**Who and why**
- Operators who carry medical supplies, spares and parcels to islands, farms and work sites that have no runway.
- They want an electric cargo drone that takes off and lands vertically and cruises on fixed wings.

**Load and flight**
- Payload 15 kg. It must take a rigid box of 600 × 200 × 250 mm.
- Cruise at 80 km/h or more, over 40 km, with two minutes of hover.
- Stay in the air and land under control after any one motor stops.
- Limit load 3.8 g in wing-borne flight.
- Touch down at 1.5 m/s on hard ground.

**Size and mass**
- 55 kg ready to fly, without cargo.
- Span up to 4.5 m, length over everything up to 4.2 m.
- For the trailer: no wider than 1.8 m, made so by hand, without tools.

**Handling**
- One person loads cargo and batteries from above, over an edge no higher than 0.8 m.
- The arming point is approached along a lane at least 0.6 m wide between the rotors.

**Must work with**
- The operators' 52 V, 30 Ah battery packs: 240 × 116 × 150 mm, 8.5 kg each, with a handle at one end. The number of packs is open.

**Environment**
- Outdoors, −10 to 40 °C, full sun, light rain.

**Volume and cost**
- 60 aircraft a year.
- A middle-priced product: cost matters, but not before safe flight.

**Making**
- We have the usual small aircraft maker's workshop and suppliers: composite lay-up, machining, woodwork, sheet metal, plastics forming and moulding, printing, casting, welding and electronics.

**Design reasoning**

**Where lift, load and packs sit**

I start with mass, because everything hangs on it. My estimate is 63 kg for the aircraft with packs and 5 kg for the harness. That is already over the 55 kg asked for. I size everything for 83 kg with cargo, which is 814 N, and report the overrun at the end.

One wing would need about 2.5 m² to cruise gently. At the 4.5 m span limit that is a mean chord of 0.55 m, plus a tail. It would cross the fuselage at the centre of gravity, exactly where the cargo must go. I choose two equal wings of 4 m span, with a 340 mm chord that tapers outboard to 238 mm. The front one passes through the belly and the rear one lies in a notch on top of the tail, 450 mm higher. The hold is free between them, from x = 703 to 1457, measured aft from the nose.

Cargo sits at x = 1080 and the empty centre of gravity at 1123, so 15 kg moves it only 15 × 43 / 83 = 8 mm. The packs go as far forward as the nose allows. The neutral point is at about 1140, which leaves 17 mm of margin empty and 25 mm loaded.

One pack is not enough. Forty kilometres at 27 m/s takes 25 minutes at about 75 A, or 31 Ah. Two minutes of hover at 230 A add 8 Ah. Two packs give 60 Ah.

**Eight discs past two wings**

With six rotors, losing one and easing its opposite leaves four to carry 204 N each on average. With eight, six remain at 136 N. I take eight 762 mm propellers on direct-drive motors, two on each of four booms.

The discs must not blow onto the wing, so motor and wing centres need (762 + 340) / 2 = 551 mm between them. I use 565 mm. The booms stand 1,500 mm apart. That leaves 738 mm between left and right discs, which is the lane to the arming switch on the nose, and about 177 mm between disc and hull. The second and third discs on each side overlap by 102 mm in plan. The height between the wings keeps them apart, but the lower one works partly in disturbed air.

Because the centre of gravity lies forward of the rotor pattern, the six foremost rotors hover at 118 N and the last two at 53 N. 118 N takes 4.4 N m at 3,600 rpm; the motor is rated for 4.5 N m and peaks at 7.8, so it can give 118 × 7.8 / 4.4 = 210 N. Two 6001 bearings, 34 mm apart, carry that easily: each has a static rating of about 2,400 N. The boom is a 35 × 31 mm carbon tube. At 210 N on a 539 mm lever it sees 113 N m, or 70 MPa in the plain tube. The cable ports between the saddles may treble that at their edges, to 210 MPa. Whether the ported tube bears that isn't shown: its maker must state the layup, and one must be loaded to 113 N m.

Could some lift rotors tilt for cruise? Their 254 mm pitch at 5,000 rpm advances at 21 m/s, too slow for 27. A separate pusher with 356 mm pitch reaches 47 m/s at 8,000 rpm. Cruise needs about 77 N and 4.4 N m, against 7 N m rated. It goes at the tail because the packs fill the nose.

Elevators are on the front panels and ailerons on the rear ones, hinged at 75% chord. At 20 degrees each needs about 1 N m. The servo is rated for 1.1 and stalls at 3.2; its arm and the horn are both 32 mm, so the ratio is 1:1. There is no rudder. Yaw comes from rotor torque, which is weak, so the aircraft hovers nose into wind.

**Spar over boom, and the legs**

The spar crosses just above the boom, in the gap between centre wing and outer panel. Their centres are 33 mm apart, so a 30 mm spar clears the boom by 0.5 mm and cannot grow. At 3.8 g the front wing carries about 58% of 3,094 N, or 900 N a side, acting some 0.86 m outboard of its mounts. That is 770 N m. A plain 30 × 25 mm tube would see 560 MPa, before the weight of booms and motors relieves it, and 840 MPa at the 1.5 times limit load that aircraft must survive. That is too high for carbon tube with a quarter of its plies at 45 degrees. So a 25 × 21 mm carbon tube is bonded inside the front spar from joiner to joiner: 770 N m / 2,010 mm³ = 380 MPa at limit load, and 570 at 1.5 times. Where it ends, 1 mm short of each joiner, the plain spar carries about 430 N m, or 320 MPa. The rear spar takes 42% of the load, which is 410 MPa, or 610 at 1.5 times, and stays plain. Both need a proof load.

Each outer panel plugs in on a 25 mm carbon joiner and a 10 mm pin that sets its incidence. A knobbed screw locks it, and the servo connector mates as the panel slides home. No tools are needed.

The legs are one bow of 10 mm 7075-T6. At 1,880 N a leg, on a 285 mm lever and a 64 × 10 mm section, it reaches 500 MPa, which is yield. At 23 N/mm the pair then holds 154 J. The legs see about 65 kg, which at 1.5 m/s is 73 J. The third foot is the fin. It has a carbon post and no spring, and I estimate 2,800 N there at the same touchdown.

**Sixty aircraft, twenty-nine formed skins each**

Laminate skins would be lighter, but that is 1,740 hand-laid pieces a year. I form them from ABS, 2.1 mm on the hull and 1 mm on wings and fin, then rout and paint them. Forming asks for draft and for a hull split along the centre line. Elastic adhesive lets the ABS move only a little with heat: the glue lines are 0.12 mm thick, and a 1.2 m wing skin grows by about 3 mm when it warms by 30 °C. Frames and most ribs are laser-cut birch plywood, 3 to 9 mm, slotted together so that they locate each other.

Metal goes where screws clamp: milled 6061 for motor clamps, boom saddles, wing mounts and leg blocks; laser-cut 6061 for the eight ribs that hold the saddles; laser-cut and bent sheet for the pusher's mounting. Fairings, joiner beds and tail fillets are printed in PA12, since their shapes follow curved neighbours. Only the controller cradle, eight to an aircraft, earns a mould. Tubes, motors, controllers, propellers, servos, latches and most electronics are bought.

**Current, cables and the order of building**

Each pack has its own fuse and anti-spark plug. Both feed a 400 A fuse, a contactor and two copper bars behind the hold. Every lift controller has its own fuse and a pair of leads through wing and boom, with a plug at the boom. The arming switch or a radio command opens the contactor.

The beams and bulkheads are assembled first, then both centre wings, power deck and avionics, and the shells close round them. Booms, lift units, panels, propellers and packs follow, and all of these come off again. The front centre wing does not: it stays in the belly for good.

**Held against the brief**

- Payload 15 kg: to be tested. Thrust is ample: with balance kept, the motors could give 814 × 210 / 118 = 1,450 N, and the 400 A limit leaves about 1,130 N against 814 N. But continuous hover torque has only 2% in hand, and the lower of two overlapping discs may use that up, so motor temperature decides. If it climbs too high, larger motors are needed.
- Box: met. There is about 240 mm between the sills at the narrowest, 696 mm between lashing eyes and 310 mm of depth.
- Speed and range: to be tested; the sums give 27 m/s (97 km/h) and 39 of 60 Ah.
- One motor stopped: to be tested. I estimate 175 N at worst, which is above the continuous rating, so it must land soon. If the pusher stops, the lift rotors must take over and land it, which also needs a flight test.
- 3.8 g: to be tested, above all for the spar, and for the joiner where the lock screw pierces it. The joiner sees 290 N m / 770 mm³ = 380 MPa at the joint, and the hole, 36 mm inboard, may treble what is left there. That calls for a thicker wall, to be worked out before the proof load.
- Touchdown at 1.5 m/s: to be tested, for the unsprung tail foot above all; the strength of its post, web and glue at 2,800 N must be calculated first. The legs can take twice the energy needed while the rotors still carry the weight.
- 55 kg empty: missed, at about 68 kg. Laminate skins are the first place to look, but all the ABS weighs only about 12 kg. Will the buyer accept 68 kg, or pay for a lighter frame too? Whether skins and frame together can save 13 kg must be added up first.
- Span 4.0 m and length 3.68 m: met.
- Trailer width: met, 1.60 m with panels off and blades turned fore and aft.
- Loading edge: met, 0.69 m at its highest. Six latches free the hatch, which lifts off. One person's reach to the hold and the packs, past booms and rotors, is to be tested.
- Arming lane: met, 738 mm.
- Packs: met; two fit side by side.
- Weather: to be tested. Hatch seals and sealed controllers are in place, but the ABS may ripple in strong sun. It needs thicker elastic joints or seams that slide. At −10 °C the packs must still give 39 Ah.
- Cost at 60 a year: not costed; parts, tools and hours have yet to be added up.

Two more weak spots remain. The empty balance has no reserve, so each aircraft must be weighed and balanced. The neutral point is itself an estimate, so the first flights go without cargo and with ballast in the nose, until they have shown where it lies: 2 kg of lead shot, tied to the first bulkhead before the packs go in, moves the centre of gravity 2 × 873 / 70 = 25 mm forward. A 15 kg parcel at x = 1350 would put the centre of gravity at 1123 + 15 × 227 / 83 = 1164, behind the neutral point, so each aircraft comes with twelve foam boards of 220 × 200 × 50 mm. Equal numbers go ahead of and behind a small load, as many as fit between the lashing eyes. That keeps its middle within 50 mm of x = 1080. Weight 100 mm behind that middle could still bring the centre of gravity to 1123 + 15 × 107 / 83 = 1142, so every load, the full-size box too, goes in with its heavier end forward. Then the centre of gravity stays at 1124 or less. A label in the hold says so, and the boards' 0.8 kg counts as cargo.

And eight lift motors at peak would draw 8 × 92 = 736 A through a 400 A fuse. If the fuse melts, every motor stops, so the autopilot holds the total to 400 A, which is no more than the rating of this fuse and of the packs' own, 200 A each. The packs' plugs bear only 150 A each for long and 400 A for five seconds. After five seconds above 300 A the autopilot therefore eases the climb and the pusher, but never what hovering takes: 230 A, or about 290 A with one motor stopped.

**Spar, balance and fuse before the first flight**

Three things hold up the release: the proof load of spars and joiners, the weighing of the aircraft, and a run on the ground, tied down, that shows the 400 A limit at work and both packs sharing the current evenly. So do the other tests and sums left open above, and the mass, until the buyer has answered; lighter skins, a lighter frame, thicker joiner walls and joints that let the ABS move are not in the model that follows, nor are the loose ballast, the foam boards and their label.

design.py (build123d, millimetres) builds the pieces and their assembly, and ends with product, the parts list, where each made piece names the folder of its shop programs. Its other words: bodies: what moves as one, the first standing still; joins: how the copies of a body hold; joints: a tree, each at 0 in the pose drawn; after: joints that move first; lifts_off: kept on by its weight, or free to be pulled out; loops: pins that close a linkage; cables: drawn only; order: each copy with the way it comes from, and how far; show: about six seconds of the product at work; comes_out: pulls right out; carries: the load of its use; yearly: how many are made in a year; spec: the ratings, loads, sizes and flows of such a product; drives: what moves each axis; tools: tool points with their payload; balances: it walks, flies, swims or balances. Part 1 of 4:

FILE: design.py
"""Tandem-wing VTOL cargo drone: eight lift rotors on four booms, a tail pusher and a hold that is loaded from above.

Sizes are in the aircraft's own frame: x aft from the nose, y to the right wing, z up from the feet, booms level.
"""
import math
from bisect import bisect
from functools import cache

from build123d import *


# ---- Stock and fits
BOND, BUTT = 0.12, 0.16  # glue lines on a face, and between the edges of two skins
PLAY = 0.2  # in laser-cut holes and slots
PLY_RIB, PLY_PANEL, PLY_FRAME, PLY_DECK = 3, 4, 6, 9
HULL_WALL, SKIN = 2.1, 1.0
SEAM = 1  # gap round hatch, cowl and lid
CLEAR = {3: 3.4, 4: 4.5, 5: 5.5, 6: 6.6, 8: 8.4}  # ISO 273 clearance holes
PITCH = {3: 0.5, 4: 0.7, 5: 0.8, 6: 1.0, 8: 1.25, 19: 1.0}
TAPPING_D, PILOT_D = 2.9, 2.2
INSERT_L = {5: 8, 8: 12}  # heat-set inserts, one larger across than their thread

# ---- Fuselage: x, half width, keel, crown, fullness above, fullness below, height of the widest line, draft
# The draft keeps keel and crown 3.5 degrees off the pull of the plug
HULL = [
    (0, 12, 414, 438, 2.0, 2.0, 426, 0.2),
    (30, 47, 367, 487, 2.1, 2.2, 426, 0.12),
    (100, 87, 326, 565, 2.15, 2.45, 428, 0.09),
    (220, 127, 299, 642, 2.25, 3.15, 432, 0.075),
    (470, 170, 278, 731, 2.3, 3.7, 450, 0.065),
    (800, 188, 270, 787, 2.5, 2.9, 485, 0.065),
    (1300, 192, 271, 813, 2.6, 2.5, 530, 0.065),
    (1700, 186, 282, 811, 2.9, 2.4, 572, 0.065),
    (2040, 168, 302, 781, 3.7, 2.15, 616, 0.065),
    (2250, 137, 340, 766, 4.0, 2.05, 650, 0.07),
    (2420, 98, 420, 757, 3.5, 2.1, 678, 0.08),
    (2580, 47, 558, 753, 2.9, 2.4, 695, 0.095),
]
HULL_STATIONS, HULL_SPANS = 44, 16
NOSE_X, TAIL_X, NOSE_Z = 3, 2570, 426
CONE_X = 2417  # the tail cone is formed apart, so that the shells fit the router
CONE_SCREWS, CONE_CLEAT = ((2428, 715), (2428, 530), (2535, 588)), 18  # the right half comes off to reach the cruise drive
FILLET_W, FILLET_T, FILLET_Z = 12, (1.2, 7), (480, 718)
AIR_INLETS = ((130, 350), (162, 338))  # for packs and avionics, under the nose on the right; the air leaves through the firewall
STATIC_AT, STATIC_D = (1780, 560), 1.5  # a static port in each side, where the hull runs parallel
HATCH_X, HATCH_Z, HATCH_R = (490, 2025), 677, 20
COWL_Z, COWL_R = 446, 20  # the cowl's lower seam rises from the nose to this height at the hatch
LID_AT, LID_SLOPE, LID_LENGTH, LID_R = (146, 570), 36, 182, 10
LID_LAP, LID_LAP_T, LEDGE_W = 7, 1.2, 10  # what lies behind the seams of lid and cowl
LATCH_X = (625, 1305, 1985)

# ---- Fin: height, leading edge, chord, half thickness
FIN_FOOT, FIN_HEAD = (56, 2288, 232, 12), (500, 2038, 478, 19)
FIN_ENDS = FIN_FOOT[0] - 10, FIN_HEAD[0] + 20  # the skins are formed longer, and trimmed
FIN_POST_X, FIN_POST_D, FIN_POST_L, FIN_RIB_Z = 2350, 20, 665, 280
FIN_WEB_HOLE_D, FIN_WEB_HOLE_Z, TONGUE_H = 34, [460 + 46 * k for k in range(6)], 30
FIN_TAB_X = (304, 328)  # the fin web passes through the rear wing deck; from the wing's leading edge

# ---- Frame
# The neutral point of wings, hull and pusher is at x = 1140. With both packs as far forward as the cowl allows, and with the harness, the centre of gravity
# lies 17 ahead of it empty and 25 with cargo, in the hold; power deck and avionics follow behind the hold, under the hatch.
FRAME_X = (250, 490, 700, 1460, 1670, 2062, CONE_X - 1)
BEAM_Y, BEAM_HIGH, BEAM_LOW = 60, 420, 360
TENON_X = (66, 198)  # each keel beam passes through the front wing deck; from the wing's leading edge
MORTISE_W = PLY_FRAME + 2 * PLAY  # in the wing decks, with a glue line on each cheek
SEAL_T, SEAL_W, SEAL_SQUEEZE, LIP_W = 5, 8, 1.5, 20
SILL_TOP = HATCH_Z - SEAL_T + SEAL_SQUEEZE
RAIL_TOP = HATCH_Z + PLY_PANEL
BOW_X = (530, 1240, 1950)
STRIP_H, STRIP_FROM, CHIN_END = 12, 24, 660
PACK, PACK_X = (240, 116, 150), 405
TRAY_HALF = PACK[1] + PLAY
STRAP_W, STRAP_T, STRAP_X = 25, 1.5, 507
PACK_ROOM, KEEPER_H = 5, 18  # round the packs where they pass the bulkheads; the bar over them
GATE, GATE_SCREW_Y, GATE_TRAVEL = (24, 196), 85, 6  # it closes up to packs 3 longer or shorter
GATE_X = PACK_X + (PACK[0] + GATE[0]) / 2
TEE_NUT_D, HAND_HOLE_D = 6.3, 60
EYE_Y, EYE_Z = 85, 386
HOLD_X = (FRAME_X[2] + FRAME_X[3]) / 2

# ---- Legs
LEG_X, LEG_T, LEG_R = 760, 10, 60
LEG_TOP, LEG_SHOULDER, LEG_TRACK, LEG_KNEE = 268, 112, 374, 54
LEG_WIDE, LEG_NARROW = 64, 36
LEG_MIDDLE, LEG_SPACER_L, LEG_BLOCK_T = (88, 76), 16, 12  # width and half length of the bow's seat
LEG_BOLT_X, LEG_BOLT_Y = 34, BEAM_Y + (PLY_FRAME + LEG_BLOCK_T) / 2
LEG_BOLTS = [(x, y) for y in (-LEG_BOLT_Y, LEG_BOLT_Y) for x in (-LEG_BOLT_X, LEG_BOLT_X)]
BLOCK_SIDE_SCREWS, BLOCK_END_SCREWS = [(x, 36) for x in (-LEG_BOLT_X, 0, LEG_BOLT_X)], (22, 62)  # through beam and bulkhead
BLOCK_FRONT, BLOCK_TAPS = FRAME_X[2] + PLY_FRAME / 2 - LEG_X, {5: (13, 11), 6: (19, 16)}  # depths of the blind holes and of their threads
GROUND_ANGLE = 1.6  # nose up, on its legs and fin

# ---- Wings: chordwise sizes are from the leading edge, heights from the chord line
CHORD, TIP_CHORD, TIP_SWEEP = 340, 238, 50
CAMBER, FLAT_SLOPE = (0.26, 0.38, 0.30), 0.027  # weights of the upper curve; slope of the flat underside
SPAR_X, SPAR_Z, SPAR_D, JOINER_D, JOINER_BORE, JOINER_IN = 125, 22, 30, 25, 21, 250
REAR_SPAR, REAR_SPAR_D, REAR_SPAR_BORE = (218, 14.5), 28, 25  # a torsion tube
PIN_AT, PIN_D = (255, 11), 10
WING_BOLT_X, WING_BOLT_Y = (55, 188), 80
MOUNT_X, MOUNT_Z, MOUNT_T = (45, REAR_SPAR[0]), (-2, 28), 12
SPACER_D, SPACER_L, SPACER_FLANGE, SLEEVE_D = 14, 20, (21, 2.5), 10
DUCT_X, DUCT_Z = (86, 164), 14  # cable ways along the span
DECK_WAY = (47, 52)  # half the width of the cable way in the front and in the rear wing deck
CENTRE_RIB_Y = (100, 225, 350, 475, 600)  # on each side
PANEL_Y, PANEL_SPAN, DROOP = 786, 1211, 0.5  # the root rib stops on the centre spar's end
SPAR_CORE_L = 2 * (PANEL_Y - JOINER_IN - 1)  # a second tube inside the front spar, from joiner to joiner
RIB_Y = (4.5, 58, 220, 420, 620, 820, 990, 1137, 1208.2)
WEB_X, CAP_W, CAP_T = 146, 10, 2
DOUBLER_END, ROOT_NOTCH, BED_H = 260, 7, 18  # the spar beside the joiner
TIP_T, TIP_SCREWS = 3, ((83, 7), (150, 10), (216, 9))
FLAP_Y, FLAP_CHORD, FLAP_END_GAP, FLAP_THROW = (64, 1131), 0.25, 2.5, 20
FLAP_GAP = {1: (-1, 1), -1: (-4, 5)}  # where the upper and the lower skin end, ahead of and behind the hinge
HINGE_L, HINGE_W, HINGE_T, KNUCKLE_D, KNUCKLES = 1050, 12, 0.8, 4, 15
REAR_WEB_DX, FLAP_WEB_DX = -10.3, 10.8  # from the hinge: each leaf is bonded between a skin and a web
FLAP_RIB_Y = (72, 720, 1123)
HORN_Y, HORN_T, HORN_L = 350, 3, 32
SERVO_AT = (-72, -4)  # from the hinge
BAY_X, BAY_Y, BAY_SCREWS, CLEAT_W = (154, 220), (281, 379), [(x, y) for y in (289, 371) for x in (166, 208)], 32

# ---- Booms and lift units
BOOM_AT = ((455, 294), (2245, 744))  # middle of the front and of the rear booms
INCIDENCE = (2, 1)
BOOM_Y, BOOM_D, BOOM_WALL, ROTOR_DX = 750, 35, 2, 565
SPAR_OVER_BOOM = (-50, 33)
SADDLE_X, SADDLE_W, SADDLE_T, SADDLE_SCREW_Y, SADDLE_SCREW_Z = (-120, 20), 62, 12, 24, 23
BOOM_RIB_T = 4
BAND_HALF, FAIRING_WALL, FAIRING_SPLIT, POD_HOLLOW = 39, 1.5, -63, (-208, 200)
FAIRING_WEB_Y, FAIRING_WEB_T = 17.5, 3
CUFF_GAP, CUFF_DROP = 1.4, 0.9  # 0.5 over the wing and 2.3 under it, so that the halves slide off along the boom
FAIRING_SCREW_X, FAIRING_SEAT, CRADLE_SCREW_X, CRADLE_SEAT = 221, 20.2, 26, 10.5  # from below
BOOM_INSERT, BOOM_INSERT_HEAD = (5, 2.3), (8, 3)  # its screw draws the head against the inside of the tube
BOOM_INSERT_Z = -math.sqrt((BOOM_D / 2 - BOOM_WALL) ** 2 - (BOOM_INSERT_HEAD[0] / 2) ** 2)
# x, half width, depth, height, fullness
POD = [(-235, 20.5, 20.5, 20.5, 2), (-210, 21, 21, 21.5, 2), (-185, 25, 21.5, 26, 2.1), (-160, 31.5, 22.5, 32, 2.3), (-130, 34.5, 23.5, 33, 2.4), (-90, 35, 23.7, 33, 2.4),
       (-30, 35, 23.7, 33, 2.4), (30, 34.5, 23.5, 30, 2.4), (80, 31, 23, 25, 2.3), (130, 25.5, 22, 22.5, 2.1), (180, 22, 21, 21, 2), (235, 20.5, 20.5, 20.5, 2)]
CLAMP, CLAMP_GAP = (44, 54, 20.5), 0.5
FOOT_HOLES = [(x, y) for x in (-15, 15) for y in (-22, 22)]  # the motors' M4 pattern
CLAMP_DIMPLES, DIMPLE_D = [(x, z, deep) for x in (-7.5, 0, 7.5) for z, deep in ((5.5, 7), (14.5, 12))], 5
LIFT_MOTOR_D, CRUISE_MOTOR_D, MOTOR_H = 100, 104, 59
BEARING_Z = (8, 42)  # two 6001 bearings in each motor
STATOR_Z, STATOR_H = 22.5, 28
ADAPTER_D, ADAPTER_H, HUB_D, HUB_H, PROP_PCD, PROP_BORE, PROP_PLATE_T = 48, 18, 42, 12, 23, 10, 3
# share of the radius, chord as a share of the radius, thickness as a share of the chord
BLADE = [(0.035, 0.075, 0.30), (0.10, 0.10, 0.22), (0.20, 0.165, 0.11), (0.32, 0.19, 0.09), (0.50, 0.17, 0.08), (0.70, 0.135, 0.08), (0.88, 0.095, 0.08), (1.0, 0.045, 0.10)]
LIFT_PROP, CRUISE_PROP = (762, 254), (559, 356)  # diameter and pitch: 30 x 10 in
ROTOR_ANGLE = (92, 47, 138, 20, 73, 98, 95, 92)
ROTOR_HAND = (-1, 1, 1, -1, -1, -1, 1, 1)  # 1 turns anticlockwise, seen from above; any seven of them can hover
RED_ADAPTERS = (1, 2, 4, 7)
ESC, ESC_X, ESC_Z, ESC_FLANGE = (112, 50, 20), 94, -31, 4
ESC_HOLES = [(x, y) for x in (-43, 43) for y in (-17, 17)]
CRADLE, CRADLE_WALL, BOSS_GRIP = (104, 44, -10), 2, 9  # length, width, upper edge
BOOM_EXIT_X, BOOM_EXIT, BOOM_PORT_D, BOOM_PORT_TILT, LINER_T = 184, (30, 15), 18, 50, 1
BOOM_PORT_X = [x - SPAR_X + SPAR_OVER_BOOM[0] for x in DUCT_X]
BOOM_INSERT_X = [end * x for end in (-1, 1) for x in (FAIRING_SCREW_X, ROTOR_DX - ESC_X + CRADLE_SCREW_X, ROTOR_DX - ESC_X - CRADLE_SCREW_X)]

# ---- Cruise drive
PUSHER_Z, FIREWALL_T, TAIL_SHELF_Z = 710, 3, 600
FIREWALL_SLOT, TAIL_LEAD_Z, OUTLET_Z = (28, 9), 630, (648, 613, 585)
BEARER_T, BEARER_R, BEARER_Z = 2, 2, (652, 732)
BEARER_Y = (57, 79, 37.5, 15)  # edge and corner of the front flange, corner and edge of the rear one
BEARER_BOLT_Y, BEARER_BOLT_Z, CLINCH_D, BEARER_WINDOW = 65, (662, 686, 710), 5.4, (104, 40)
CRUISE_ESC_Z, CRUISE_ESC_H, CRUISE_WINDOW_X = 680, 24, (2441, 2554)

# ---- Electrics
PANEL_TOP = BEAM_HIGH + PLY_PANEL
BUS_X, BUS, BUS_RISE = (FRAME_X[3] + FRAME_X[4]) / 2, (180, 16, 5), 14
MIDI_PITCH, MIDI_T, MEGA_PITCH, MEGA_T = 30, 1, 50.8, 2  # bolt-down fuses to ISO 8820-5, SF30 and SF51
BRANCH_Y, MAIN_Y = 52, -120  # the rows of branch lugs, plus on the left; contactor and main fuse
BAR_Y = (-BRANCH_Y - MIDI_PITCH, BRANCH_Y)
BUS_MAIN, BUS_STUDS, BUS_FIXINGS = -66, [-46 + 14.5 * k for k in range(9)], (-83, 83)
BRANCH_LUG = dict(hole=5.3, width=10, palm=2, neck=8, reach=22, barrel=(9, 8.5))
SMALL_LUG = dict(hole=5.3, width=10, palm=1, neck=8, reach=16, barrel=(4.5, 4))
PACK_LUG = dict(hole=8.4, width=20, palm=3.5, neck=14, reach=38, barrel=(20, 12))
WAVE_T, TAP_RING_T = 0.5, 1
CONTACTOR, STUD_PITCH, CONTACTOR_FEET, HANGER_L = (54, 50, 52), 27, 68, 30
CONTACTOR_AT = (BUS_X + BUS_MAIN + STUD_PITCH / 2, MAIN_Y)
POST_X = BUS_MAIN + STUD_PITCH + MEGA_PITCH  # where the packs' plus leads meet the main fuse
SENSOR_AT, SENSOR, SENSOR_WINDOW = (BUS_X + 76, MAIN_Y), (30, 40, 20), (10.4, 20.4)
DECK_HALF, DECK_WINDOW = 156, (156, 84, 8)
CARRIER_SCREWS, GUARD_SCREWS = [(x, y) for x in (-87, 87) for y in (-30, 30)], [(-87, 0), (87, 0)]
GUARD, GUARD_WALL = (198, 304, 52), 1.2
BOARD_AT, BOARD, BOARD_RISE = (BUS_X, 108), (150, 76, 1.6), 10
BOARD_HOLES = [(x, y) for x in (-70, 0, 70) for y in (-33, 33)]
BOARD_PORTS = {"pack": (56, -28), "servo supply": (36, -28), "coil": (-20, -28), "arm": (-50, -28), "pilot": (-61, 0), "second supply": (16, -28), "radio": (-2, -24), "backup": (-62, 15)}
SHELF_X, DAMPER_H = 1770, 15
DAMPERS = [(x, y) for x in (-52, 52) for y in (-36, 36)]
NOSE_SLOT_X, SIGNAL_SLOT_X, AVIONICS_END = 264, 1875, 1907
SOCKET, SOCKET_X, PLUG_H = (16, 36), (610, 658), 32
WING_PLUG, WING_PLUG_AT = (16, 8), (168, 24)
WING_PLUG_FLOAT, SERVO_HOLE_AT, SERVO_HOLE_D = 0.5, (168, 29), 7.5
BOOM_PLUG, BOOM_PLUG_Z, BOOM_SOCKET_L, FLANGE_T = (24, 12), 15, 20, 1.5
PLUG_BODY, PLUG_NOSE, PLUG_RIM = 14, 7, 2
RANGER_AT, RANGER_Z = (900, 39), 286
SWITCH_AT = (190, 402)  # reached from ahead of the nose, where 740 lie free between the rotors
DIPOLES = ((-140, 570, 160), (131, 505, 55), (147, 625, 55))  # y, z and length of the radio antennas on the sixth bulkhead
# place on the avionics deck, size of the case
AVIONICS = {"radio": ((1745, -82), (66, 38, 16)), "receiver": ((1815, -82), (40, 24, 10)), "beacon": ((1865, -82), (32, 24, 10)), "airspeed": ((1890, 82), (18, 26, 22)),
            "backup": ((1745, 82), (76, 36, 24)), "servo supply": ((1840, 82), (62, 34, 18))}

# ---- Frames of reference
STANCE = Pos(LEG_X, 0, 0) * Rot(0, GROUND_ANGLE, 0) * Pos(-LEG_X, 0, 0)
ACROSS, ALONG, FLIP = Plane.YZ.location, Plane.XZ.location, Rot(180, 0, 0)  # a plate as a bulkhead, as a rib, upside down
WING_ON_BOOM = [Pos(SPAR_OVER_BOOM[0], 0, SPAR_OVER_BOOM[1]) * Rot(0, angle, 0) * Pos(-SPAR_X, 0, -SPAR_Z) for angle in INCIDENCE]
WINGS = [Pos(x, 0, z) * wing for (x, z), wing in zip(BOOM_AT, WING_ON_BOOM)]
HALVES = [(wing, side) for wing in (0, 1) for side in (-1, 1)]  # front left, front right, rear left, rear right
BOOMS = [Pos(BOOM_AT[wing][0], side * BOOM_Y, BOOM_AT[wing][1]) for wing, side in HALVES]
UNITS = [boom * Rot(0, 0, turn) * Pos(-ROTOR_DX, 0, 0) for boom in BOOMS for turn in (0, 180)]  # x points to the wing; a pin keeps each motor upright
MOTORS = [unit * Pos(0, 0, CLAMP[2]) for unit in UNITS] + [Pos(TAIL_X, 0, PUSHER_Z) * Rot(0, 90, 0)]
ROTORS = [motor * Rot(0, 0, angle) for motor, angle in zip(MOTORS, (*ROTOR_ANGLE, 90))]
PANEL = Pos(0, PANEL_Y, 0) * Rot(-DROOP, 0, 0)
LID = Pos(LID_AT[0], 0, LID_AT[1]) * Rot(0, -LID_SLOPE, 0)
LEDGE = Pos(-20, 0, NOSE_Z) * Rot(0, -math.degrees(math.atan2(COWL_Z - NOSE_Z, HATCH_X[0] + 20)), 0)  # along the cowl's lower seam
SEATS = [WINGS[0] * Pos(0, 0, MOUNT_Z[1]), WINGS[1] * Pos(0, 0, MOUNT_Z[0]) * FLIP]  # z points from each wing into the fuselage
DECKS = [seat * Pos(0, 0, SPACER_L + PLY_DECK / 2) for seat in SEATS]
BASE = (Align.CENTER, Align.CENTER, Align.MIN)
TOP = (Align.CENTER, Align.CENTER, Align.MAX)


# ================================================================ Curves

def steps(first, last, count):
    return [first + (last - first) * k / count for k in range(count + 1)]


def solve(rising, low, high):
    """Where a rising function passes zero."""
    for _ in range(36):
        middle = (low + high) / 2
        low, high = (middle, high) if rising(middle) < 0 else (low, middle)
    return middle


def spot(place, x=0, y=0, z=0):
    return (place * Pos(x, y, z)).position


def curve(points):
    return Edge.make_spline([Vector(p) for p in points], parameters=list(range(len(points))))


def loop(*runs):
    """A closed wire through corners (points) and fair curves (lists of points)."""
    ends = [(Vector(run[0]), Vector(run[-1])) if isinstance(run, list) else (Vector(run), Vector(run)) for run in runs]
    edges = []
    for run, (_, last), (following, _) in zip(runs, ends, ends[1:] + ends[:1]):
        if isinstance(run, list):
            edges.append(curve(run))
        if (following - last).length > 1e-6:
            edges.append(Edge.make_line(last, following))
    return Wire(edges)


def area(*runs):
    face = Face(loop(*runs))
    return face if face.normal_at().Z > 0 else -face


def window(x0, x1, y0, y1, radius=0):
    face = area((x0, y0), (x1, y0), (x1, y1), (x0, y1))
    return face.fillet_2d(radius, face.vertices()) if radius else face


def rounded(*corners):
    """A polygon of corners (x, y, radius)."""
    face = area(*[corner[:2] for corner in corners])
    for x, y, radius in corners:
        if radius:
            face = face.fillet_2d(radius, [face.vertices().sort_by_distance((x, y, 0))[0]])
    return face


def plate(outline, thickness):
    with BuildPart() as flat:
        extrude(outline, amount=thickness / 2, both=True)
    return flat.part


def prism(outline, reach):
    """What an outline covers, so far to both sides."""
    normal = outline.normal_at()
    return Solid.extrude(Pos(normal * -reach) * outline, normal * 2 * reach)


def left_hand(piece):
    with BuildPart() as left:
        mirror(piece, about=Plane.XZ)
    return left.part


def battens(rows, measure=float):
    """Natural cubic splines through the columns of a table, as a function of its first column."""
    knots = [measure(row[0]) for row in rows]
    gaps = [b - a for a, b in zip(knots, knots[1:])]
    columns = list(zip(*rows))[1:]
    bends = [[0.0] * len(knots) for _ in columns]
    for v, bend in zip(columns, bends):
        for k in list(range(1, len(knots) - 1)) * 30:
            kink = (v[k + 1] - v[k]) / gaps[k] - (v[k] - v[k - 1]) / gaps[k - 1]
            bend[k] = (6 * kink - gaps[k - 1] * bend[k - 1] - gaps[k] * bend[k + 1]) / (2 * (gaps[k - 1] + gaps[k]))

    @cache
    def row(x):
        k = min(max(bisect(knots, measure(x)) - 1, 0), len(knots) - 2)
        a, b = (knots[k + 1] - measure(x)) / gaps[k], (measure(x) - knots[k]) / gaps[k]
        return [a * v[k] + b * v[k + 1] + ((a ** 3 - a) * m[k] + (b ** 3 - b) * m[k + 1]) * gaps[k] ** 2 / 6 for v, m in zip(columns, bends)]

    return row


# ---- The fuselage's lines

hull_row = battens(HULL, lambda x: math.sqrt(x + 3))  # fair over the root of x, which rounds the nose


def oval(angle, fullness):
    c, s = math.cos(math.radians(angle)), math.sin(math.radians(angle))
    reach = (abs(c) ** fullness + abs(s) ** fullness) ** (-1 / fullness)
    return reach * c, reach * s


def hull_surface(x, angle):
    """The right side's outer face: -90 degrees is the keel, 90 the crown."""
    half, keel, crown, above, below, widest, draft = hull_row(x)
    across, up = oval(angle, above if angle > 0 else below)
    height = crown - widest if angle > 0 else widest - keel
    return Vector(x, BUTT / 2 + half * across, widest + (height - draft * half * abs(across)) * up)


def hull_normal(x, angle):
    return (hull_surface(x, angle + 0.05) - hull_surface(x, angle - 0.05)).cross(hull_surface(x + 0.05, angle) - hull_surface(x - 0.05, angle)).normalized()


def hull_point(x, angle, depth=0):
    """The point of station x that lies so deep under the outer face."""
    n = hull_normal(x, angle)
    return hull_surface(x, angle) - Vector(0, n.Y if abs(angle) < 90 else 0, n.Z) * (depth / (1 - n.X ** 2))


def hull_side(x, depth):
    return [hull_point(x, angle, depth) for angle in steps(-90, 90, HULL_SPANS)]


def hull_roof(x, depth):
    right = hull_side(x, depth)[HULL_SPANS // 2:]
    return right + [Vector(p.X, -p.Y, p.Z) for p in right[-2::-1]]


def angle_at_height(x, z, depth=0):
    return solve(lambda angle: hull_point(x, angle, depth).Z - z, -90, 90)


def half_width(x, z):
    """How far a bonded plate may reach from the centre line."""
    return hull_point(x, angle_at_height(x, z, HULL_WALL + BOND), HULL_WALL + BOND).Y


def belly(x, y, depth=0):
    return hull_point(x, solve(lambda angle: hull_point(x, angle, depth).Y - abs(y), -90, 0), depth).Z


def stations(first=0, last=HULL[-1][0]):
    """Loft stations, closer at nose and tail, that cover first to last."""
    every = [NOSE_X - 1 + (HULL[-1][0] - NOSE_X) * (1 - math.cos(turn)) / 2 for turn in steps(0, math.pi, HULL_STATIONS)]
    return every[max(bisect(every, first) - 2, 0):bisect(every, last) + 2]


def hull_sheet(line, xs, frame=Location(), depths=(0, HULL_WALL)):
    return Solid.make_loft([frame.inverse() * loop(line(x, depths[0]), line(x, depths[1])[::-1]) for x in xs])


def on_hull(x, z):
    """A frame on the right side's outer face: z outward, x upward along it."""
    angle = angle_at_height(x, z)
    normal = hull_normal(x, angle)
    return Plane(hull_surface(x, angle), x_dir=Vector(0, 0, 1) - normal * normal.Z, z_dir=normal).location


# ---- The wings' lines

def foil_height(t, side):
    """The inside of the skin as a share of the chord; side 1 is the upper one."""
    if side > 0:
        return math.sqrt(t) * (1 - t) * (CAMBER[0] * (1 - t) ** 2 + 2 * CAMBER[1] * t * (1 - t) + CAMBER[2] * t * t)
    return -FLAT_SLOPE * (1 - t) * math.sqrt(1 - max(1 - t / 0.3, 0) ** 6)


def planform(y):
    """Leading edge and chord, y out along a panel; the centre sections keep those of y = 0."""
    return TIP_SWEEP * y / PANEL_SPAN, CHORD + (TIP_CHORD - CHORD) * y / PANEL_SPAN


def foil_point(t, y, side, out=0):
    """A point that stands out so far from the inside of the skin."""
    nose, chord = planform(y)
    before, here, after = [Vector(nose + SKIN + (chord - SKIN) * u, side * BUTT / 2 + chord * foil_height(u, side)) for u in (max(t - 1e-6, 0), t, t + 1e-6)]
    way = (after - before).normalized() if t else Vector(0, side)
    return here + Vector(-way.Y, way.X) * (side * out)


def foil(y, side, out=0, last=1.0):
    return [foil_point(last * (u * u * (1.6 - 0.6 * u)), y, side, out) for u in steps(0, 1, 20)]


def foil_share(x, y):
    nose, chord = planform(y)
    return (x - nose - SKIN) / (chord - SKIN)


def skin_z(x, y, side):
    return foil_point(foil_share(x, y), y, side).Y


def foil_area(y, out, last=1.0, tail=0):
    upper, lower = foil(y, 1, out, last), foil(y, -1, out, last)
    nose = (upper[0] + lower[0]) / 2
    end = [Vector(upper[-1].X + tail, p.Y) for p in (upper[-1], lower[-1])] if tail else []
    return area([nose] + upper[1:], *end, lower[:0:-1] + [nose])


def wing_sheet(side, ends):
    """A skin between two sections (place along the span, section of the panel)."""
    return Solid.make_loft([Pos(0, at, 0) * ALONG * loop(foil(y, side, SKIN), foil(y, side)[::-1]) for at, y in ends], ruled=True)


def hinge_point(y):
    p = foil_point(1 - FLAP_CHORD, y, 1, -KNUCKLE_D / 2 - BOND)
    return Vector(p.X, y, p.Y)


def hinge_x(y):
    return hinge_point(y).X


def spanwise(start, end):
    """A frame at start whose y runs to end, with x level."""
    along = (Vector(end) - Vector(start)).normalized()
    aft = along.cross(Vector(0, 0, 1))
    return Plane(start, x_dir=aft, z_dir=aft.cross(along)).location


HINGE_SWEEP = math.degrees(math.atan2(hinge_x(0) - hinge_x(PANEL_SPAN), PANEL_SPAN))
HINGE_SLOPE = math.degrees(math.atan2(foil_height(0.99 - FLAP_CHORD, 1) - foil_height(1.01 - FLAP_CHORD, 1), 0.02))
HINGE = spanwise(hinge_point(sum(FLAP_Y) / 2), hinge_point(PANEL_SPAN)) * Rot(0, HINGE_SLOPE, 0)
HORN = spanwise(hinge_point(HORN_Y), hinge_point(PANEL_SPAN))
SERVO_ARM_Z = 15.1  # middle of the arm above the servo's ears
SERVO = HORN * Pos(SERVO_AT[0], -SERVO_ARM_Z, SERVO_AT[1]) * Rot(-90, 0, 0)
LINK_L, LINK_EYE = math.hypot(*SERVO_AT), 6
LINK = HORN * Pos(0, (HORN_T + LINK_EYE) / 2, -HORN_L) * Plane((0, 0, 0), x_dir=(SERVO_AT[0], 0, SERVO_AT[1]), z_dir=(0, 1, 0)).location
UNDERSIDE = spanwise((0, 0, 2 * skin_z(150, 0, -1) - skin_z(300, 0, -1)), (0, 400, 2 * skin_z(150, 400, -1) - skin_z(300, 400, -1))) * Rot(0, -math.degrees(math.atan(FLAT_SLOPE)), 0)


def fin_row(z):
    share = (z - FIN_FOOT[0]) / (FIN_HEAD[0] - FIN_FOOT[0])
    return [a + (b - a) * share for a, b in zip(FIN_FOOT[1:], FIN_HEAD[1:])]


def fin_point(t, z, out=0):
    nose, chord, half = fin_row(z)
    before, here, after = [Vector(nose + SKIN + (chord - SKIN) * u, BUTT / 2 + 2.6 * half * math.sqrt(u) * (1 - u)) for u in (max(t - 1e-6, 0), t, t + 1e-6)]
    way = (after - before).normalized() if t else Vector(0, 1)
    return here + Vector(-way.Y, way.X) * out


def fin_side(z, out=0, last=1.0):
    return [fin_point(last * u * u, z, out) for u in steps(0, 1, 16)]


def fin_area(z, out, last=1.0):
    right = fin_side(z, out, last)
    right[0] = Vector(right[0].X, 0)
    return area(right, [Vector(p.X, -p.Y) for p in right[::-1]])


# ================================================================ Fuselage skin

def cowl_outline(gap):
    """Side view of what lies above the nose seam and ahead of the hatch."""
    return rounded((-20, NOSE_Z + gap, 0), (HATCH_X[0] - gap, COWL_Z + gap, COWL_R - gap), (HATCH_X[0] - gap, 860, 0), (-20, 860, 0))


def hatch_outline(gap):
    return rounded((HATCH_X[0] + gap, HATCH_Z + gap, 0), (HATCH_X[1] - gap, HATCH_Z + gap, HATCH_R - gap), (HATCH_X[1] - gap, 860, 0), (HATCH_X[0] + gap, 860, 0))


def lid_outline(gap):
    return window(gap - LID_LENGTH / 2, LID_LENGTH / 2 - gap, gap, 70, LID_R - gap)


def side_view(frame):
    """A frame that is pitched about y, as it lies in a side view."""
    origin, ahead = spot(frame), spot(frame, 1)
    return Pos(origin.X, origin.Z) * Rot(0, 0, math.degrees(math.atan2(ahead.Z - origin.Z, ahead.X - origin.X)))


def wing_hole():
    """The front wing passes through the belly; the round end behind it is the cutter's."""
    upper, lower = foil(0, 1, SKIN + SEAM, 0.96), foil(0, -1, SKIN + SEAM, 0.96)
    radius = (upper[-1].Y - lower[-1].Y) / 2
    with BuildSketch() as hole:
        add(foil_area(0, SKIN + SEAM, 0.96, CHORD - 2 - upper[-1].X))
        with Locations((CHORD - 2, lower[-1].Y + radius)):
            Circle(radius)
    return side_view(WINGS[0]) * hole.face()


def wing_saddle():
    """The notch in the tail that the rear wing lies in."""
    under = [(x, -FLAT_SLOPE * (CHORD - x) - SKIN - SEAM) for x in (-2, CHORD + 60)]
    front, rear = [spot(WINGS[1], x, 0, z) for x, z in under]
    return rounded((front.X, front.Z, 12), (rear.X, rear.Z - 1, 0), (rear.X, 860, 0), (front.X, 860, 0))


LATCH_RIVETS, CATCH_RIVETS, RIVET_HOLE = ((-6.5, 0), (-17, 0)), ((6, -4.25), (6, 4.25)), 2.6
LEVER_PIVOT, BAIL_PIVOT, BAIL_REACH, BAIL_WIRE, LATCH_OPEN = (0, 0, 5), (-4, 0, 3.6), 18.1, 1.8, 100


@cache
def latch_frames(x):
    """Where a latch's base, bail and catch plate lie on the right side."""
    rise = math.sqrt(1 - hull_normal(x, angle_at_height(x, HATCH_Z)).Z ** 2)
    base = on_hull(x, HATCH_Z - 20 * rise) * Pos(11.75, 0, 0)

    def catch(reach):
        aim = spot(base, reach)
        normal = Plane(on_hull(aim.X, aim.Z)).z_dir
        for _ in range(3):
            aim -= normal * (aim - on_hull(aim.X, aim.Z).position).dot(normal)
        return Plane(aim, x_dir=Plane(base).y_dir.cross(normal), z_dir=normal).location * Pos(-CATCH_RIVETS[0][0], 0, 0)

    def bar(reach):
        return spot(base.inverse() * catch(reach), BAIL_WIRE / 2, 0, BAIL_PIVOT[2]) - Vector(BAIL_PIVOT)

    reach = 19
    for _ in range(3):
        reach += BAIL_REACH - bar(reach).length
    return base, base * Pos(BAIL_PIVOT) * Rot(0, -math.degrees(math.atan2(bar(reach).Z, bar(reach).X)), 0), catch(reach)


def latch_rivets():
    return [latch_frames(x)[0] * Pos(*hole) for x in LATCH_X for hole in LATCH_RIVETS]


def catch_rivets():
    return [latch_frames(x)[2] * Pos(*hole) for x in LATCH_X for hole in CATCH_RIVETS]


def sided(place, side, flat=False):
    """The place on the left (side -1) of a piece that is symmetric about its own XZ plane, or XY if it is flat."""
    if side > 0:
        return place
    plane = Plane(place)
    origin, x, z = [Vector(v.X, -v.Y, v.Z) for v in (plane.origin, plane.x_dir, plane.z_dir)]
    return Plane(origin, x_dir=x, z_dir=-z if flat else z).location


def shell_holes(side):
    """Place and diameter of each drilled hole: latch rivets, fin post, leg spacers, static port and, on the right, rangefinder, arming switch and air inlets."""
    holes = [(place, RIVET_HOLE) for place in latch_rivets()] + [(Pos(FIN_POST_X, 0, hull_row(FIN_POST_X)[1]) * FLIP, FIN_POST_D + 1)]
    holes += [(Pos(LEG_X + x, y, belly(LEG_X + x, y)) * Rot(180, 0, 90), LEG_BLOCK_T + 1) for x, y in LEG_BOLTS if y > 0] + [(on_hull(*STATIC_AT), STATIC_D)]
    if side > 0:
        holes += [(Pos(*RANGER_AT, belly(*RANGER_AT)) * FLIP, 20), (on_hull(*SWITCH_AT), 19.25), *[(on_hull(*inlet), 20) for inlet in AIR_INLETS]]
    return [(sided(place, side), d) for place, d in holes]


@cache
def shell_blank():
    with BuildPart() as shell:
        add(hull_sheet(hull_side, stations()))
        add(prism(ALONG * window(NOSE_X, CONE_X, 200, 900), 250), mode=Mode.INTERSECT)
        for opening in (cowl_outline(-SEAM / 2), hatch_outline(-SEAM / 2), wing_hole(), wing_saddle()):
            extrude(ALONG * opening, amount=250, both=True, mode=Mode.SUBTRACT)
    return shell.part


def make_shell(side):
    with BuildPart() as shell:
        add(shell_blank() if side > 0 else left_hand(shell_blank()))
        for place, d in shell_holes(side):
            with Locations(place):
                Cylinder(d / 2, 10 + d, mode=Mode.SUBTRACT)
    return shell.part


def cone_screws():
    return [on_hull(*place) for place in CONE_SCREWS]


def controller_window():
    """The cruise controller's fins stand out through the right cone, into the pusher's inflow."""
    half = ESC[1] / 2 + 1.5
    return window(*CRUISE_WINDOW_X, CRUISE_ESC_Z - half, CRUISE_ESC_Z + half, 4)


def make_tail_cone(screwed):
    with BuildPart() as cone:
        add(hull_sheet(hull_side, stations(FRAME_X[5])))
        add(prism(ALONG * window(CONE_X + BUTT, TAIL_X, 200, 900), 250), mode=Mode.INTERSECT)
        if screwed:
            with Locations(*cone_screws()):
                Cylinder(CLEAR[3] / 2, 12, mode=Mode.SUBTRACT)
            extrude(ALONG * controller_window(), amount=250, both=True, mode=Mode.SUBTRACT)
    return cone.part


def make_cone_cleat(k):
    """Takes a screw of the right tail cone; it is bonded behind the last bulkhead or under the tail shelf."""
    (x, z), side = CONE_SCREWS[k], CONE_CLEAT - PLAY
    with BuildPart() as cleat:
        with Locations((x, round(half_width(x, z)), z)):
            Box(side, 2 * CONE_CLEAT, side)
        add(Solid.make_loft([loop(hull_side(station, HULL_WALL + 0.03)) for station in stations(FRAME_X[5])]), mode=Mode.INTERSECT)
        if z > BEARER_Z[0]:
            split(bisect_by=Plane(bearer_face()).offset(2 * PLAY))
        with Locations(cone_screws()[k]):
            Cylinder(PILOT_D / 2, 11, align=TOP, mode=Mode.SUBTRACT)
    return cleat.part


def make_tail_fillet():
    """Gives the last bulkhead, and so the pusher, a wide bond to the shell."""
    face = FRAME_X[6] - PLY_FRAME / 2
    sections = [loop(hull_side(x, HULL_WALL + 0.05), hull_side(x, HULL_WALL + t)[::-1]) for x, t in zip(steps(face - FILLET_W, face, 2), steps(*FILLET_T, 2))]
    with BuildPart() as strip:
        add(Solid.make_loft(sections))
        add(prism(ALONG * window(NOSE_X, TAIL_X, *FILLET_Z), 250), mode=Mode.INTERSECT)
    return strip.part


def make_cowl():
    with BuildPart() as cowl:
        add(hull_sheet(hull_side, stations(0, HATCH_X[0])))
        add(prism(ALONG * (cowl_outline(SEAM / 2) & window(NOSE_X, TAIL_X, 200, 900)), 250), mode=Mode.INTERSECT)
        extrude(LID * ALONG * lid_outline(-SEAM / 2), amount=250, both=True, mode=Mode.SUBTRACT)
    return cowl.part


def make_nose_lid():
    """The window over the front satellite antenna; its flange is bonded under the cowl."""
    xs = stations(0, HATCH_X[0])
    with BuildPart() as flange:
        add(hull_sheet(hull_roof, xs, LID, (HULL_WALL + PLAY, HULL_WALL + PLAY + LID_LAP_T)) & prism(ALONG * lid_outline(-LID_LAP), 250))
        add(hull_sheet(hull_roof, xs, LID, (HULL_WALL / 2, HULL_WALL + LID_LAP_T / 2)) & prism(ALONG * lid_outline(SEAM), 250))
        add(prism(ALONG * lid_outline(LID_LAP), 250), mode=Mode.SUBTRACT)
        Box(2 * LID_LENGTH, PLY_FRAME + 4 * PLAY, LID_LENGTH, mode=Mode.SUBTRACT)  # the nose strip
    with BuildPart() as lid:
        add(hull_sheet(hull_roof, xs, LID))
        add(prism(ALONG * lid_outline(SEAM / 2), 250), mode=Mode.INTERSECT)
        add(flange.part)
    return lid.part


def hatch_holes():
    return [sided(place, side) for side in (-1, 1) for place in catch_rivets()]


def make_hatch():
    with BuildPart() as hatch:
        add(hull_sheet(hull_roof, stations(*HATCH_X)))
        add(prism(ALONG * hatch_outline(SEAM / 2), 250), mode=Mode.INTERSECT)
        with Locations(*hatch_holes()):
            Cylinder(RIVET_HOLE / 2, 12, mode=Mode.SUBTRACT)
    return hatch.part


NOSE_CAP = dict(d=35, dome=7, spigot=23, deep=5, tip=3.8, barb=5, barb_l=3, nipple=4.2, length=22, bore=2.5)  # for a 6 x 4 hose


def make_nose_cap():
    """Closes the nose; its bore is the pitot port."""
    c, end = NOSE_CAP, NOSE_CAP["dome"] - NOSE_CAP["length"]
    with BuildPart() as cap:
        with BuildSketch(Plane.XZ):
            with BuildLine():
                Polyline((c["d"] / 2, 1), (c["d"] / 2, 0), (c["spigot"] / 2, 0), (c["spigot"] / 2, -c["deep"]), (c["nipple"] / 2, -c["deep"]), (c["nipple"] / 2, end + c["barb_l"]),
                         (c["barb"] / 2, end + c["barb_l"]), (c["tip"] / 2, end), (0, end), (0, c["dome"]), (3, c["dome"]))
                RadiusArc((3, c["dome"]), (c["d"] / 2, 1), 30)
            make_face()
        revolve(axis=Axis.Z)
        Hole(c["bore"] / 2)
    return cap.part


def fin_outline():
    """Side view: the upper edge follows the belly."""
    head = []
    for u in steps(0.1, 1, 9):
        z = solve(lambda z: z - belly(fin_point(u * u, z).X, fin_point(u * u, z).Y), 250, 520)
        head.append((fin_point(u * u, z).X, z - 1.7 * BOND))
    trailing = [(fin_point(1, z).X - 0.5, z) for z in (head[-1][1], FIN_FOOT[0])]
    ahead, corner = (head[0][0] - 20, belly(head[0][0] - 20, 0) - 1.2), (trailing[0][0], trailing[0][1] - 0.5)
    with BuildSketch() as outline:
        with BuildLine():
            Spline(*head[:-1], corner)
            Polyline(corner, trailing[1], (ahead[0], FIN_FOOT[0]), ahead, head[0])
        make_face()
    return outline.face()


def fin_sheet():
    return Solid.make_loft([Pos(0, 0, z) * loop(fin_side(z, SKIN), fin_side(z)[::-1]) for z in FIN_ENDS], ruled=True)


def make_fin_skin():
    with BuildPart() as fin:
        add(fin_sheet())
        add(prism(ALONG * fin_outline(), 50), mode=Mode.INTERSECT)
    return fin.part


def make_fin_rib():
    with BuildSketch() as rib:
        add(fin_area(FIN_RIB_Z - PLY_FRAME / 2, -BOND, 0.9))
        with Locations((FIN_POST_X, 0)):
            Circle(FIN_POST_D / 2 + 0.1, mode=Mode.SUBTRACT)
    return plate(rib.sketch, PLY_FRAME)


def make_fin_shoe():
    """The wear shoe: its sole lies flat on the ground, its plug inside the fin."""
    foot = FIN_FOOT[0] - BOND
    with BuildPart() as shoe:
        extrude(Pos(0, 0, foot) * fin_area(foot, SKIN), amount=-20)
        extrude(Pos(0, 0, foot) * fin_area(foot, -BOND, 0.9), amount=16)
        split(bisect_by=Plane(STANCE.inverse()))
        with Locations((FIN_POST_X, 0, FIN_FOOT[0])):
            Cylinder(FIN_POST_D / 2 + 0.1, 20, align=BASE, mode=Mode.SUBTRACT)
        with BuildSketch(Plane.XY.offset(FIN_FOOT[0] - 5)):  # pockets
            with Locations((FIN_POST_X - 31, 0), (FIN_POST_X + 31, 0)):
                SlotOverall(34, 15)
            with Locations((FIN_POST_X + 76, 0)):
                SlotOverall(50, 10)
        extrude(amount=25, mode=Mode.SUBTRACT)
    return shoe.part


# ================================================================ Frame

def frame_area(x, thickness=PLY_FRAME, gap=BOND):
    """The inside of the fuselage at the narrower face of a plate."""
    faces = [hull_side(x + d, HULL_WALL + gap) for d in (-thickness / 2, thickness / 2)]
    right = [(front if hull_normal(x, angle).X < 0 else rear) for angle, front, rear in zip(steps(-90, 90, HULL_SPANS), *faces)]
    right = [(p.Y if 0 < k < HULL_SPANS else 0, p.Z) for k, p in enumerate(right)]
    return area(right, [(-y, z) for y, z in right[::-1]])


def deck_top(x):
    """Height of the front wing deck's upper face."""
    origin = spot(DECKS[0], 0, 0, PLY_DECK / 2)
    return origin.Z - (x - origin.X) * math.tan(math.radians(INCIDENCE[0]))


LAP_Z = (394, 390, 345, 330, 360, 342)  # where each bulkhead and the beams halve into each other
ANTENNA_Z, TAB_W = (545, 712), 40
TAIL_BAR_Z = (586, 708)  # undersides of the last bulkhead's cross bars


def pair(*corners, radius=8):
    """A lightening hole and its mirror image."""
    return [rounded(*[(side * y, z, radius) for y, z in corners]) for side in (-1, 1)]


def make_bulkhead(k):
    x = FRAME_X[k]
    slot = PLY_FRAME / 2 + 0.1
    with BuildSketch() as frame:
        add(frame_area(x, gap=BOND if 1 < k < 6 else 0))  # at nose and tail, the taper of the hull is glue line enough
        door = TRAY_HALF + PACK_ROOM  # the packs slide through the second and third
        keeper = window(-250, 250, PANEL_TOP + PACK[2] + PACK_ROOM, PANEL_TOP + PACK[2] + PACK_ROOM + KEEPER_H)
        openings = [
            [window(-106, 106, 428, 530, 20), rounded((-92, 560, 8), (92, 560, 8), (44, 626, 20), (-44, 626, 20)), window(-48, 48, 322, 410, 10), *pair((74, 350), (108, 366), (112, 412), (74, 412))],
            [*(area([(p.Y, p.Z) for p in hull_roof(x, 24)]) - keeper).faces(), window(-door, door, BEAM_HIGH - 0.1, 470), window(-250, 250, 200, deck_top(x - slot) + 0.1), window(-50, 50, 378, 406, 6)],
            [window(-door, door, BEAM_HIGH - 4, 800, 4), window(-50, 50, 305, 354, 10), *pair((135, 450), (168, 450), (160, 590), (135, 590))],
            [window(-168, -10, 440, 650, 34), window(10, 168, 440, 650, 34), window(-50, 50, 305, 354, 10), window(-46, 46, 376, 422, 10)],
            [window(-164, 164, 440, 650, 34), window(-50, 50, 305, 404, 10), *pair((74, 318), (118, 356), (144, 406), (74, 406))],
            [rounded((-95, 430, 30), (95, 430, 30), (140, 695, 30), (-140, 695, 30)), window(-50, 50, 326, 410, 10)],
            [window(-52, 52, 613, TAIL_BAR_Z[1], 14), rounded((-38, 470, 24), (38, 470, 24), (56, TAIL_BAR_Z[0], 14), (-56, TAIL_BAR_Z[0], 14))],
        ][k]
        if k < 6:
            openings += [window(y - slot, y + slot, 200, LAP_Z[k]) for y in (-BEAM_Y, BEAM_Y)]
        if k < 2:
            openings.append(window(-slot, slot, hull_point(x - slot, 90, STRIP_H).Z - 0.1, 900))
        if k == 0:
            z = spot(LEDGE, x - spot(LEDGE).X).Z
            openings += [window(side * (half_width(x - slot, z) - LEDGE_W - 0.1), side * 250, z - PLY_DECK / 2 - PLAY, z + PLY_DECK / 2 + PLAY) for side in (-1, 1)]
        if k not in (1, 6):
            openings.append(window(-slot, slot, 200, max(hull_point(x + d, -90, STRIP_H).Z for d in (-slot, slot)) + 0.1))
        if 2 <= k < 5:
            openings.append(window(-250, 250, SILL_TOP - PLY_FRAME, 900))
        mortises = {0: [(ANTENNA_Z[0], PLY_FRAME)], 5: [(ANTENNA_Z[1], PLY_FRAME)], 6: [(TAIL_SHELF_Z, PLY_FRAME)]}.get(k, [])
        if k >= 5:
            mortises.append((spot(DECKS[1], x - spot(DECKS[1]).X).Z, PLY_DECK + 0.1))
        openings += [window(-TAB_W / 2 - 0.1, TAB_W / 2 + 0.1, z - t / 2 - 0.1, z + t / 2 + 0.1) for z, t in mortises]
        for opening in openings:
            add(opening, mode=Mode.SUBTRACT)
        eye = [(EYE_Y, EYE_Z, 6)]
        for y, z, d in {2: eye + [(LEG_BOLT_Y, LEG_TOP + LEG_SPACER_L + z, 5) for z in BLOCK_END_SCREWS], 3: eye, 6: [(BEARER_BOLT_Y, z, 4) for z in BEARER_BOLT_Z]}.get(k, []):
            with Locations((-y, z), (y, z)):
                Circle(CLEAR[d] / 2, mode=Mode.SUBTRACT)
    return plate(frame.sketch, PLY_FRAME)

def make_keel_beam():
    first, last, slot = FRAME_X[0] - 14, FRAME_X[5] + 14, PLY_FRAME / 2 + 0.1
    bottom = [(x, belly(x, BEAM_Y + PLY_FRAME / 2, HULL_WALL + BOND)) for x in steps(650, last, 14)]
    with BuildSketch() as beam:
        add(area((first, deck_top(first)), (560, deck_top(560)), (630, 325), bottom, (last, BEAM_LOW), (AVIONICS_END + 60, BEAM_LOW), (AVIONICS_END, BEAM_HIGH),
                 (FRAME_X[3], BEAM_HIGH), (FRAME_X[3], BEAM_LOW), (FRAME_X[2], BEAM_LOW), (FRAME_X[2], BEAM_HIGH), (first, BEAM_HIGH)))
        add(side_view(DECKS[0]) * window(*TENON_X, -PLY_DECK / 2, PLY_DECK))
        for x, z in zip(FRAME_X, LAP_Z):
            add(window(x - slot, x + slot, z, 500), mode=Mode.SUBTRACT)
        with Locations((STRAP_X, BEAM_HIGH)):
            Rectangle(STRAP_W + 3, 6, mode=Mode.SUBTRACT)
        with Locations((BUS_X, 355), (SHELF_X + 20, 362)):
            RectangleRounded(168, 82, 28, mode=Mode.SUBTRACT)
        with Locations(*[(x, 320) for x in (1030, 1190, 1350)]):
            SlotOverall(120, 36, mode=Mode.SUBTRACT)
        with Locations(*shifted((LEG_X, LEG_TOP + LEG_SPACER_L), BLOCK_SIDE_SCREWS)):
            Circle(CLEAR[5] / 2, mode=Mode.SUBTRACT)
    return plate(beam.sketch, PLY_FRAME)


def seam_strip(first, last, angle):
    """Backs the centre seam along the keel (-90) or over the nose (90)."""
    xs = [root ** 2 for root in steps(math.sqrt(first), math.sqrt(last), 16)]
    outer = [(x, hull_point(x, angle - math.copysign(math.degrees(PLY_FRAME / 2 / hull_row(x)[0]), angle), HULL_WALL + BOND / 2).Z) for x in xs]
    return area(outer, [(x, hull_point(x, angle, STRIP_H).Z) for x in xs[::-1]])


def make_keel_strip():
    return plate(seam_strip(CHIN_END, FRAME_X[5] + 14, -90), PLY_FRAME)


def make_chin_strip():
    """Carries the keel strip on under the front wing to the nose."""
    with BuildSketch() as strip:
        add(seam_strip(STRIP_FROM, CHIN_END - BOND, -90))
        add(wing_hole(), mode=Mode.SUBTRACT)
    return plate(strip.sketch, PLY_FRAME)


def make_nose_strip():
    return plate(seam_strip(STRIP_FROM, FRAME_X[1] + PLY_FRAME / 2, 90), PLY_FRAME)


def make_cowl_ledge():
    """Shell and cowl are both bonded to it, which shuts the seam between them."""
    start = spot(LEDGE).X
    along = [root ** 2 - start for root in steps(math.sqrt(STRIP_FROM), math.sqrt(FRAME_X[1] - PLY_FRAME / 2), 16)]
    outer = [(u, min(half_width(p.X, p.Z) for p in (spot(LEDGE, u, 0, face * PLY_DECK / 2) for face in (-1, 1)))) for u in along]
    return plate(area(outer, [(u, y - LEDGE_W) for u, y in outer[::-1]]), PLY_DECK)


END_SEAL_X = (FRAME_X[1] + (PLY_FRAME + SEAL_W) / 2, HATCH_X[1] - (PLY_FRAME + SEAL_W) / 2)


def hatch_arch(x, thickness, gap, depth):
    with BuildSketch() as arch:
        add(frame_area(x, thickness, gap))
        add(window(-250, 250, SILL_TOP, 900), mode=Mode.INTERSECT)
        add(area([(p.Y, p.Z) for p in hull_roof(x, depth)]), mode=Mode.SUBTRACT)
    return plate(arch.sketch, thickness)


def make_hatch_lip():
    """Stands on the sills behind the hatch's rear seam."""
    return hatch_arch(HATCH_X[1], PLY_FRAME, BOND, LIP_W - 4)


def make_end_seal(end):
    """It has the side seals' section, and their squeeze along the edge where the tapering hatch comes lowest."""
    return hatch_arch(END_SEAL_X[end], SEAL_W, -SEAL_SQUEEZE, HULL_WALL + SEAL_T - SEAL_SQUEEZE)


def lip_line(first, last, inboard, z=RAIL_TOP):
    return [(x, half_width(x, z) - inboard) for x in steps(first, last, 24)]


def make_sill():
    ends = FRAME_X[1] + PLY_FRAME / 2, FRAME_X[5] - PLY_FRAME / 2
    outer = [min(faces) for faces in zip(lip_line(*ends, 0, SILL_TOP), lip_line(*ends, 0, SILL_TOP - PLY_FRAME))]
    return plate(area(outer, lip_line(*ends, LIP_W)[::-1]), PLY_FRAME)


RAIL_X = HATCH_X[0] + 12, HATCH_X[1] - 24


def make_hatch_seal():
    return plate(area(lip_line(*RAIL_X, LIP_W - 2 - SEAL_W), lip_line(*RAIL_X, LIP_W - 2)[::-1]), SEAL_T)


def make_hatch_rail():
    return plate(area(lip_line(*RAIL_X, 0), lip_line(*RAIL_X, LIP_W)[::-1]), PLY_PANEL)


def make_hatch_bow(k):
    """Stiffens the hatch; its tapered ears find the opening between the sills."""
    x = BOW_X[k]
    faces = [hull_roof(x + d, HULL_WALL + BOND) for d in (-PLY_PANEL / 2, PLY_PANEL / 2)]
    roof = [min(points, key=lambda p: math.hypot(p.Y, p.Z - hull_row(x)[5])) for points in zip(*faces)]
    ear, crown = half_width(x - PLY_PANEL / 2, RAIL_TOP) - LIP_W - 0.8, hull_row(x)[2] - 22
    arch = [((ear - 14) * y, RAIL_TOP + (crown - RAIL_TOP) * z) for y, z in (oval(angle, 2) for angle in steps(0, 180, 8))]
    with BuildSketch() as bow:
        add(area([(p.Y, p.Z) for p in roof]))
        add(area((-250, 900), (-250, RAIL_TOP), (-ear, RAIL_TOP), (-ear, SILL_TOP - 6), (4 - ear, SILL_TOP - 16), (ear - 4, SILL_TOP - 16), (ear, SILL_TOP - 6), (ear, RAIL_TOP),
                 (250, RAIL_TOP), (250, 900)), mode=Mode.INTERSECT)
        add(area((ear - 14, 600), arch, (14 - ear, 600)), mode=Mode.SUBTRACT)
    return plate(bow.sketch, PLY_PANEL)


WING_BOLTS = [(x, y) for y in (-WING_BOLT_Y, WING_BOLT_Y) for x in WING_BOLT_X]


def cable_slots():
    return [window(x - 12, x + 12, -52, 52, 8) for x in DUCT_X]


def hull_shelf(first, last, heights):
    """Plan of a level plate that reaches both shells."""
    right = [(x, min(half_width(x, z) for z in heights(x))) for x in steps(first, last, 8)]
    return area(right, [(x, -y) for x, y in right[::-1]])


def make_wing_deck(wing):
    with BuildSketch() as deck:
        if wing == 0:
            add(window(34, 230, -98, 98, 15))
            with Locations(*[(sum(TENON_X) / 2, y) for y in (-BEAM_Y, BEAM_Y)]):
                Rectangle(TENON_X[1] - TENON_X[0] + 2 * PLAY, MORTISE_W, mode=Mode.SUBTRACT)
        else:
            start = spot(DECKS[1]).X
            first, last = FRAME_X[5] + PLY_FRAME / 2 + BOND, FRAME_X[6] - PLY_FRAME / 2 - BOND
            add(Pos(-start, 0) * hull_shelf(first, last, lambda x: [spot(DECKS[1], x - start, 0, -PLY_DECK / 2).Z]))
            add(window(first - start - PLY_FRAME, last - start + PLY_FRAME, -TAB_W / 2, TAB_W / 2))
            with Locations((sum(FIN_TAB_X) / 2, 0)):
                Rectangle(FIN_TAB_X[1] - FIN_TAB_X[0] + 2 * PLAY, MORTISE_W, mode=Mode.SUBTRACT)
            add([Rot(0, 0, -90) * hole for hole in pair((66, 80), (124, 80), (108, 163), (66, 163)) + pair((24, 214), (98, 214), (72, 326), (24, 326))], mode=Mode.SUBTRACT)
        add(window(DUCT_X[0] - 12, DUCT_X[1] + 12, -DECK_WAY[wing], DECK_WAY[wing], 8), mode=Mode.SUBTRACT)
        with Locations(*WING_BOLTS):
            Circle((SLEEVE_D + PLAY) / 2, mode=Mode.SUBTRACT)
    return plate(deck.sketch, PLY_DECK)


def make_fin_web():
    """Takes the tail's landing load from the fin post into the last bulkhead; its tongues bear under the bulkhead's cross bars."""
    first, last = FIN_POST_X + FIN_POST_D / 2 + BOND / 2, bay(5)[1]
    keel = [(x, belly(x, PLY_FRAME / 2, HULL_WALL)) for x in steps(first, last, 4)]  # the vee of the keel is glue line enough
    deck = [(x, spot(DECKS[1], x - spot(DECKS[1]).X, 0, PLY_DECK / 2 + BOND).Z) for x in (last, first)]
    with BuildSketch() as web:
        add(area(keel, *deck))
        add(side_view(DECKS[1]) * window(*FIN_TAB_X, -PLY_DECK, PLY_DECK / 2))
        add([window(first, last + PLY_FRAME, z - TONGUE_H, z - BOND) for z in TAIL_BAR_Z])
        with Locations(*[((first + last) / 2, z) for z in FIN_WEB_HOLE_Z]):
            Circle(FIN_WEB_HOLE_D / 2, mode=Mode.SUBTRACT)
    return plate(web.sketch, PLY_FRAME)


def leg_block_outline():
    rear = LEG_BOLT_X + 9
    with BuildSketch() as outline:
        add(rounded((BLOCK_FRONT, 0, 2), (rear, 0, 2), (rear, 44, 8), (BLOCK_FRONT + 32, 44, 12), (BLOCK_FRONT + 17, 69, 4), (BLOCK_FRONT, 69, 2)))
        add(window(8 - LEG_BOLT_X, LEG_BOLT_X - 8, 6, 29, 7), mode=Mode.SUBTRACT)
    return outline.face()


def make_leg_block():
    """Bonded and screwed to the side of a keel beam and to the third bulkhead; the bow is bolted into it from below. At the bow's yield load its glue carries 1.4 MPa."""
    with BuildPart() as block:
        extrude(leg_block_outline(), amount=LEG_BLOCK_T / 2, both=True)
        with Locations(*BLOCK_SIDE_SCREWS):
            Hole(2.5)  # M5
        for d, places in ((5, [Pos(BLOCK_FRONT, z) * Rot(0, -90, 0) for z in BLOCK_END_SCREWS]), (6, [Pos(x, 0) * ALONG for x in (-LEG_BOLT_X, LEG_BOLT_X)])):
            with Locations(*places):
                Hole((d - PITCH[d]) / 2, BLOCK_TAPS[d][0])
                Hole(d / 2, BLOCK_TAPS[d][1])
    return block.part


def bay(k):
    """From one bulkhead to the next."""
    return FRAME_X[k] + PLY_FRAME / 2 + BOND, FRAME_X[k + 1] - PLY_FRAME / 2 - BOND


def make_cargo_floor():
    with BuildSketch() as floor:
        add(hull_shelf(*bay(2), lambda x: [BEAM_LOW]))
        with Locations(RANGER_AT):
            Circle(HAND_HOLE_D / 2, mode=Mode.SUBTRACT)
    return plate(floor.sketch, PLY_RIB)
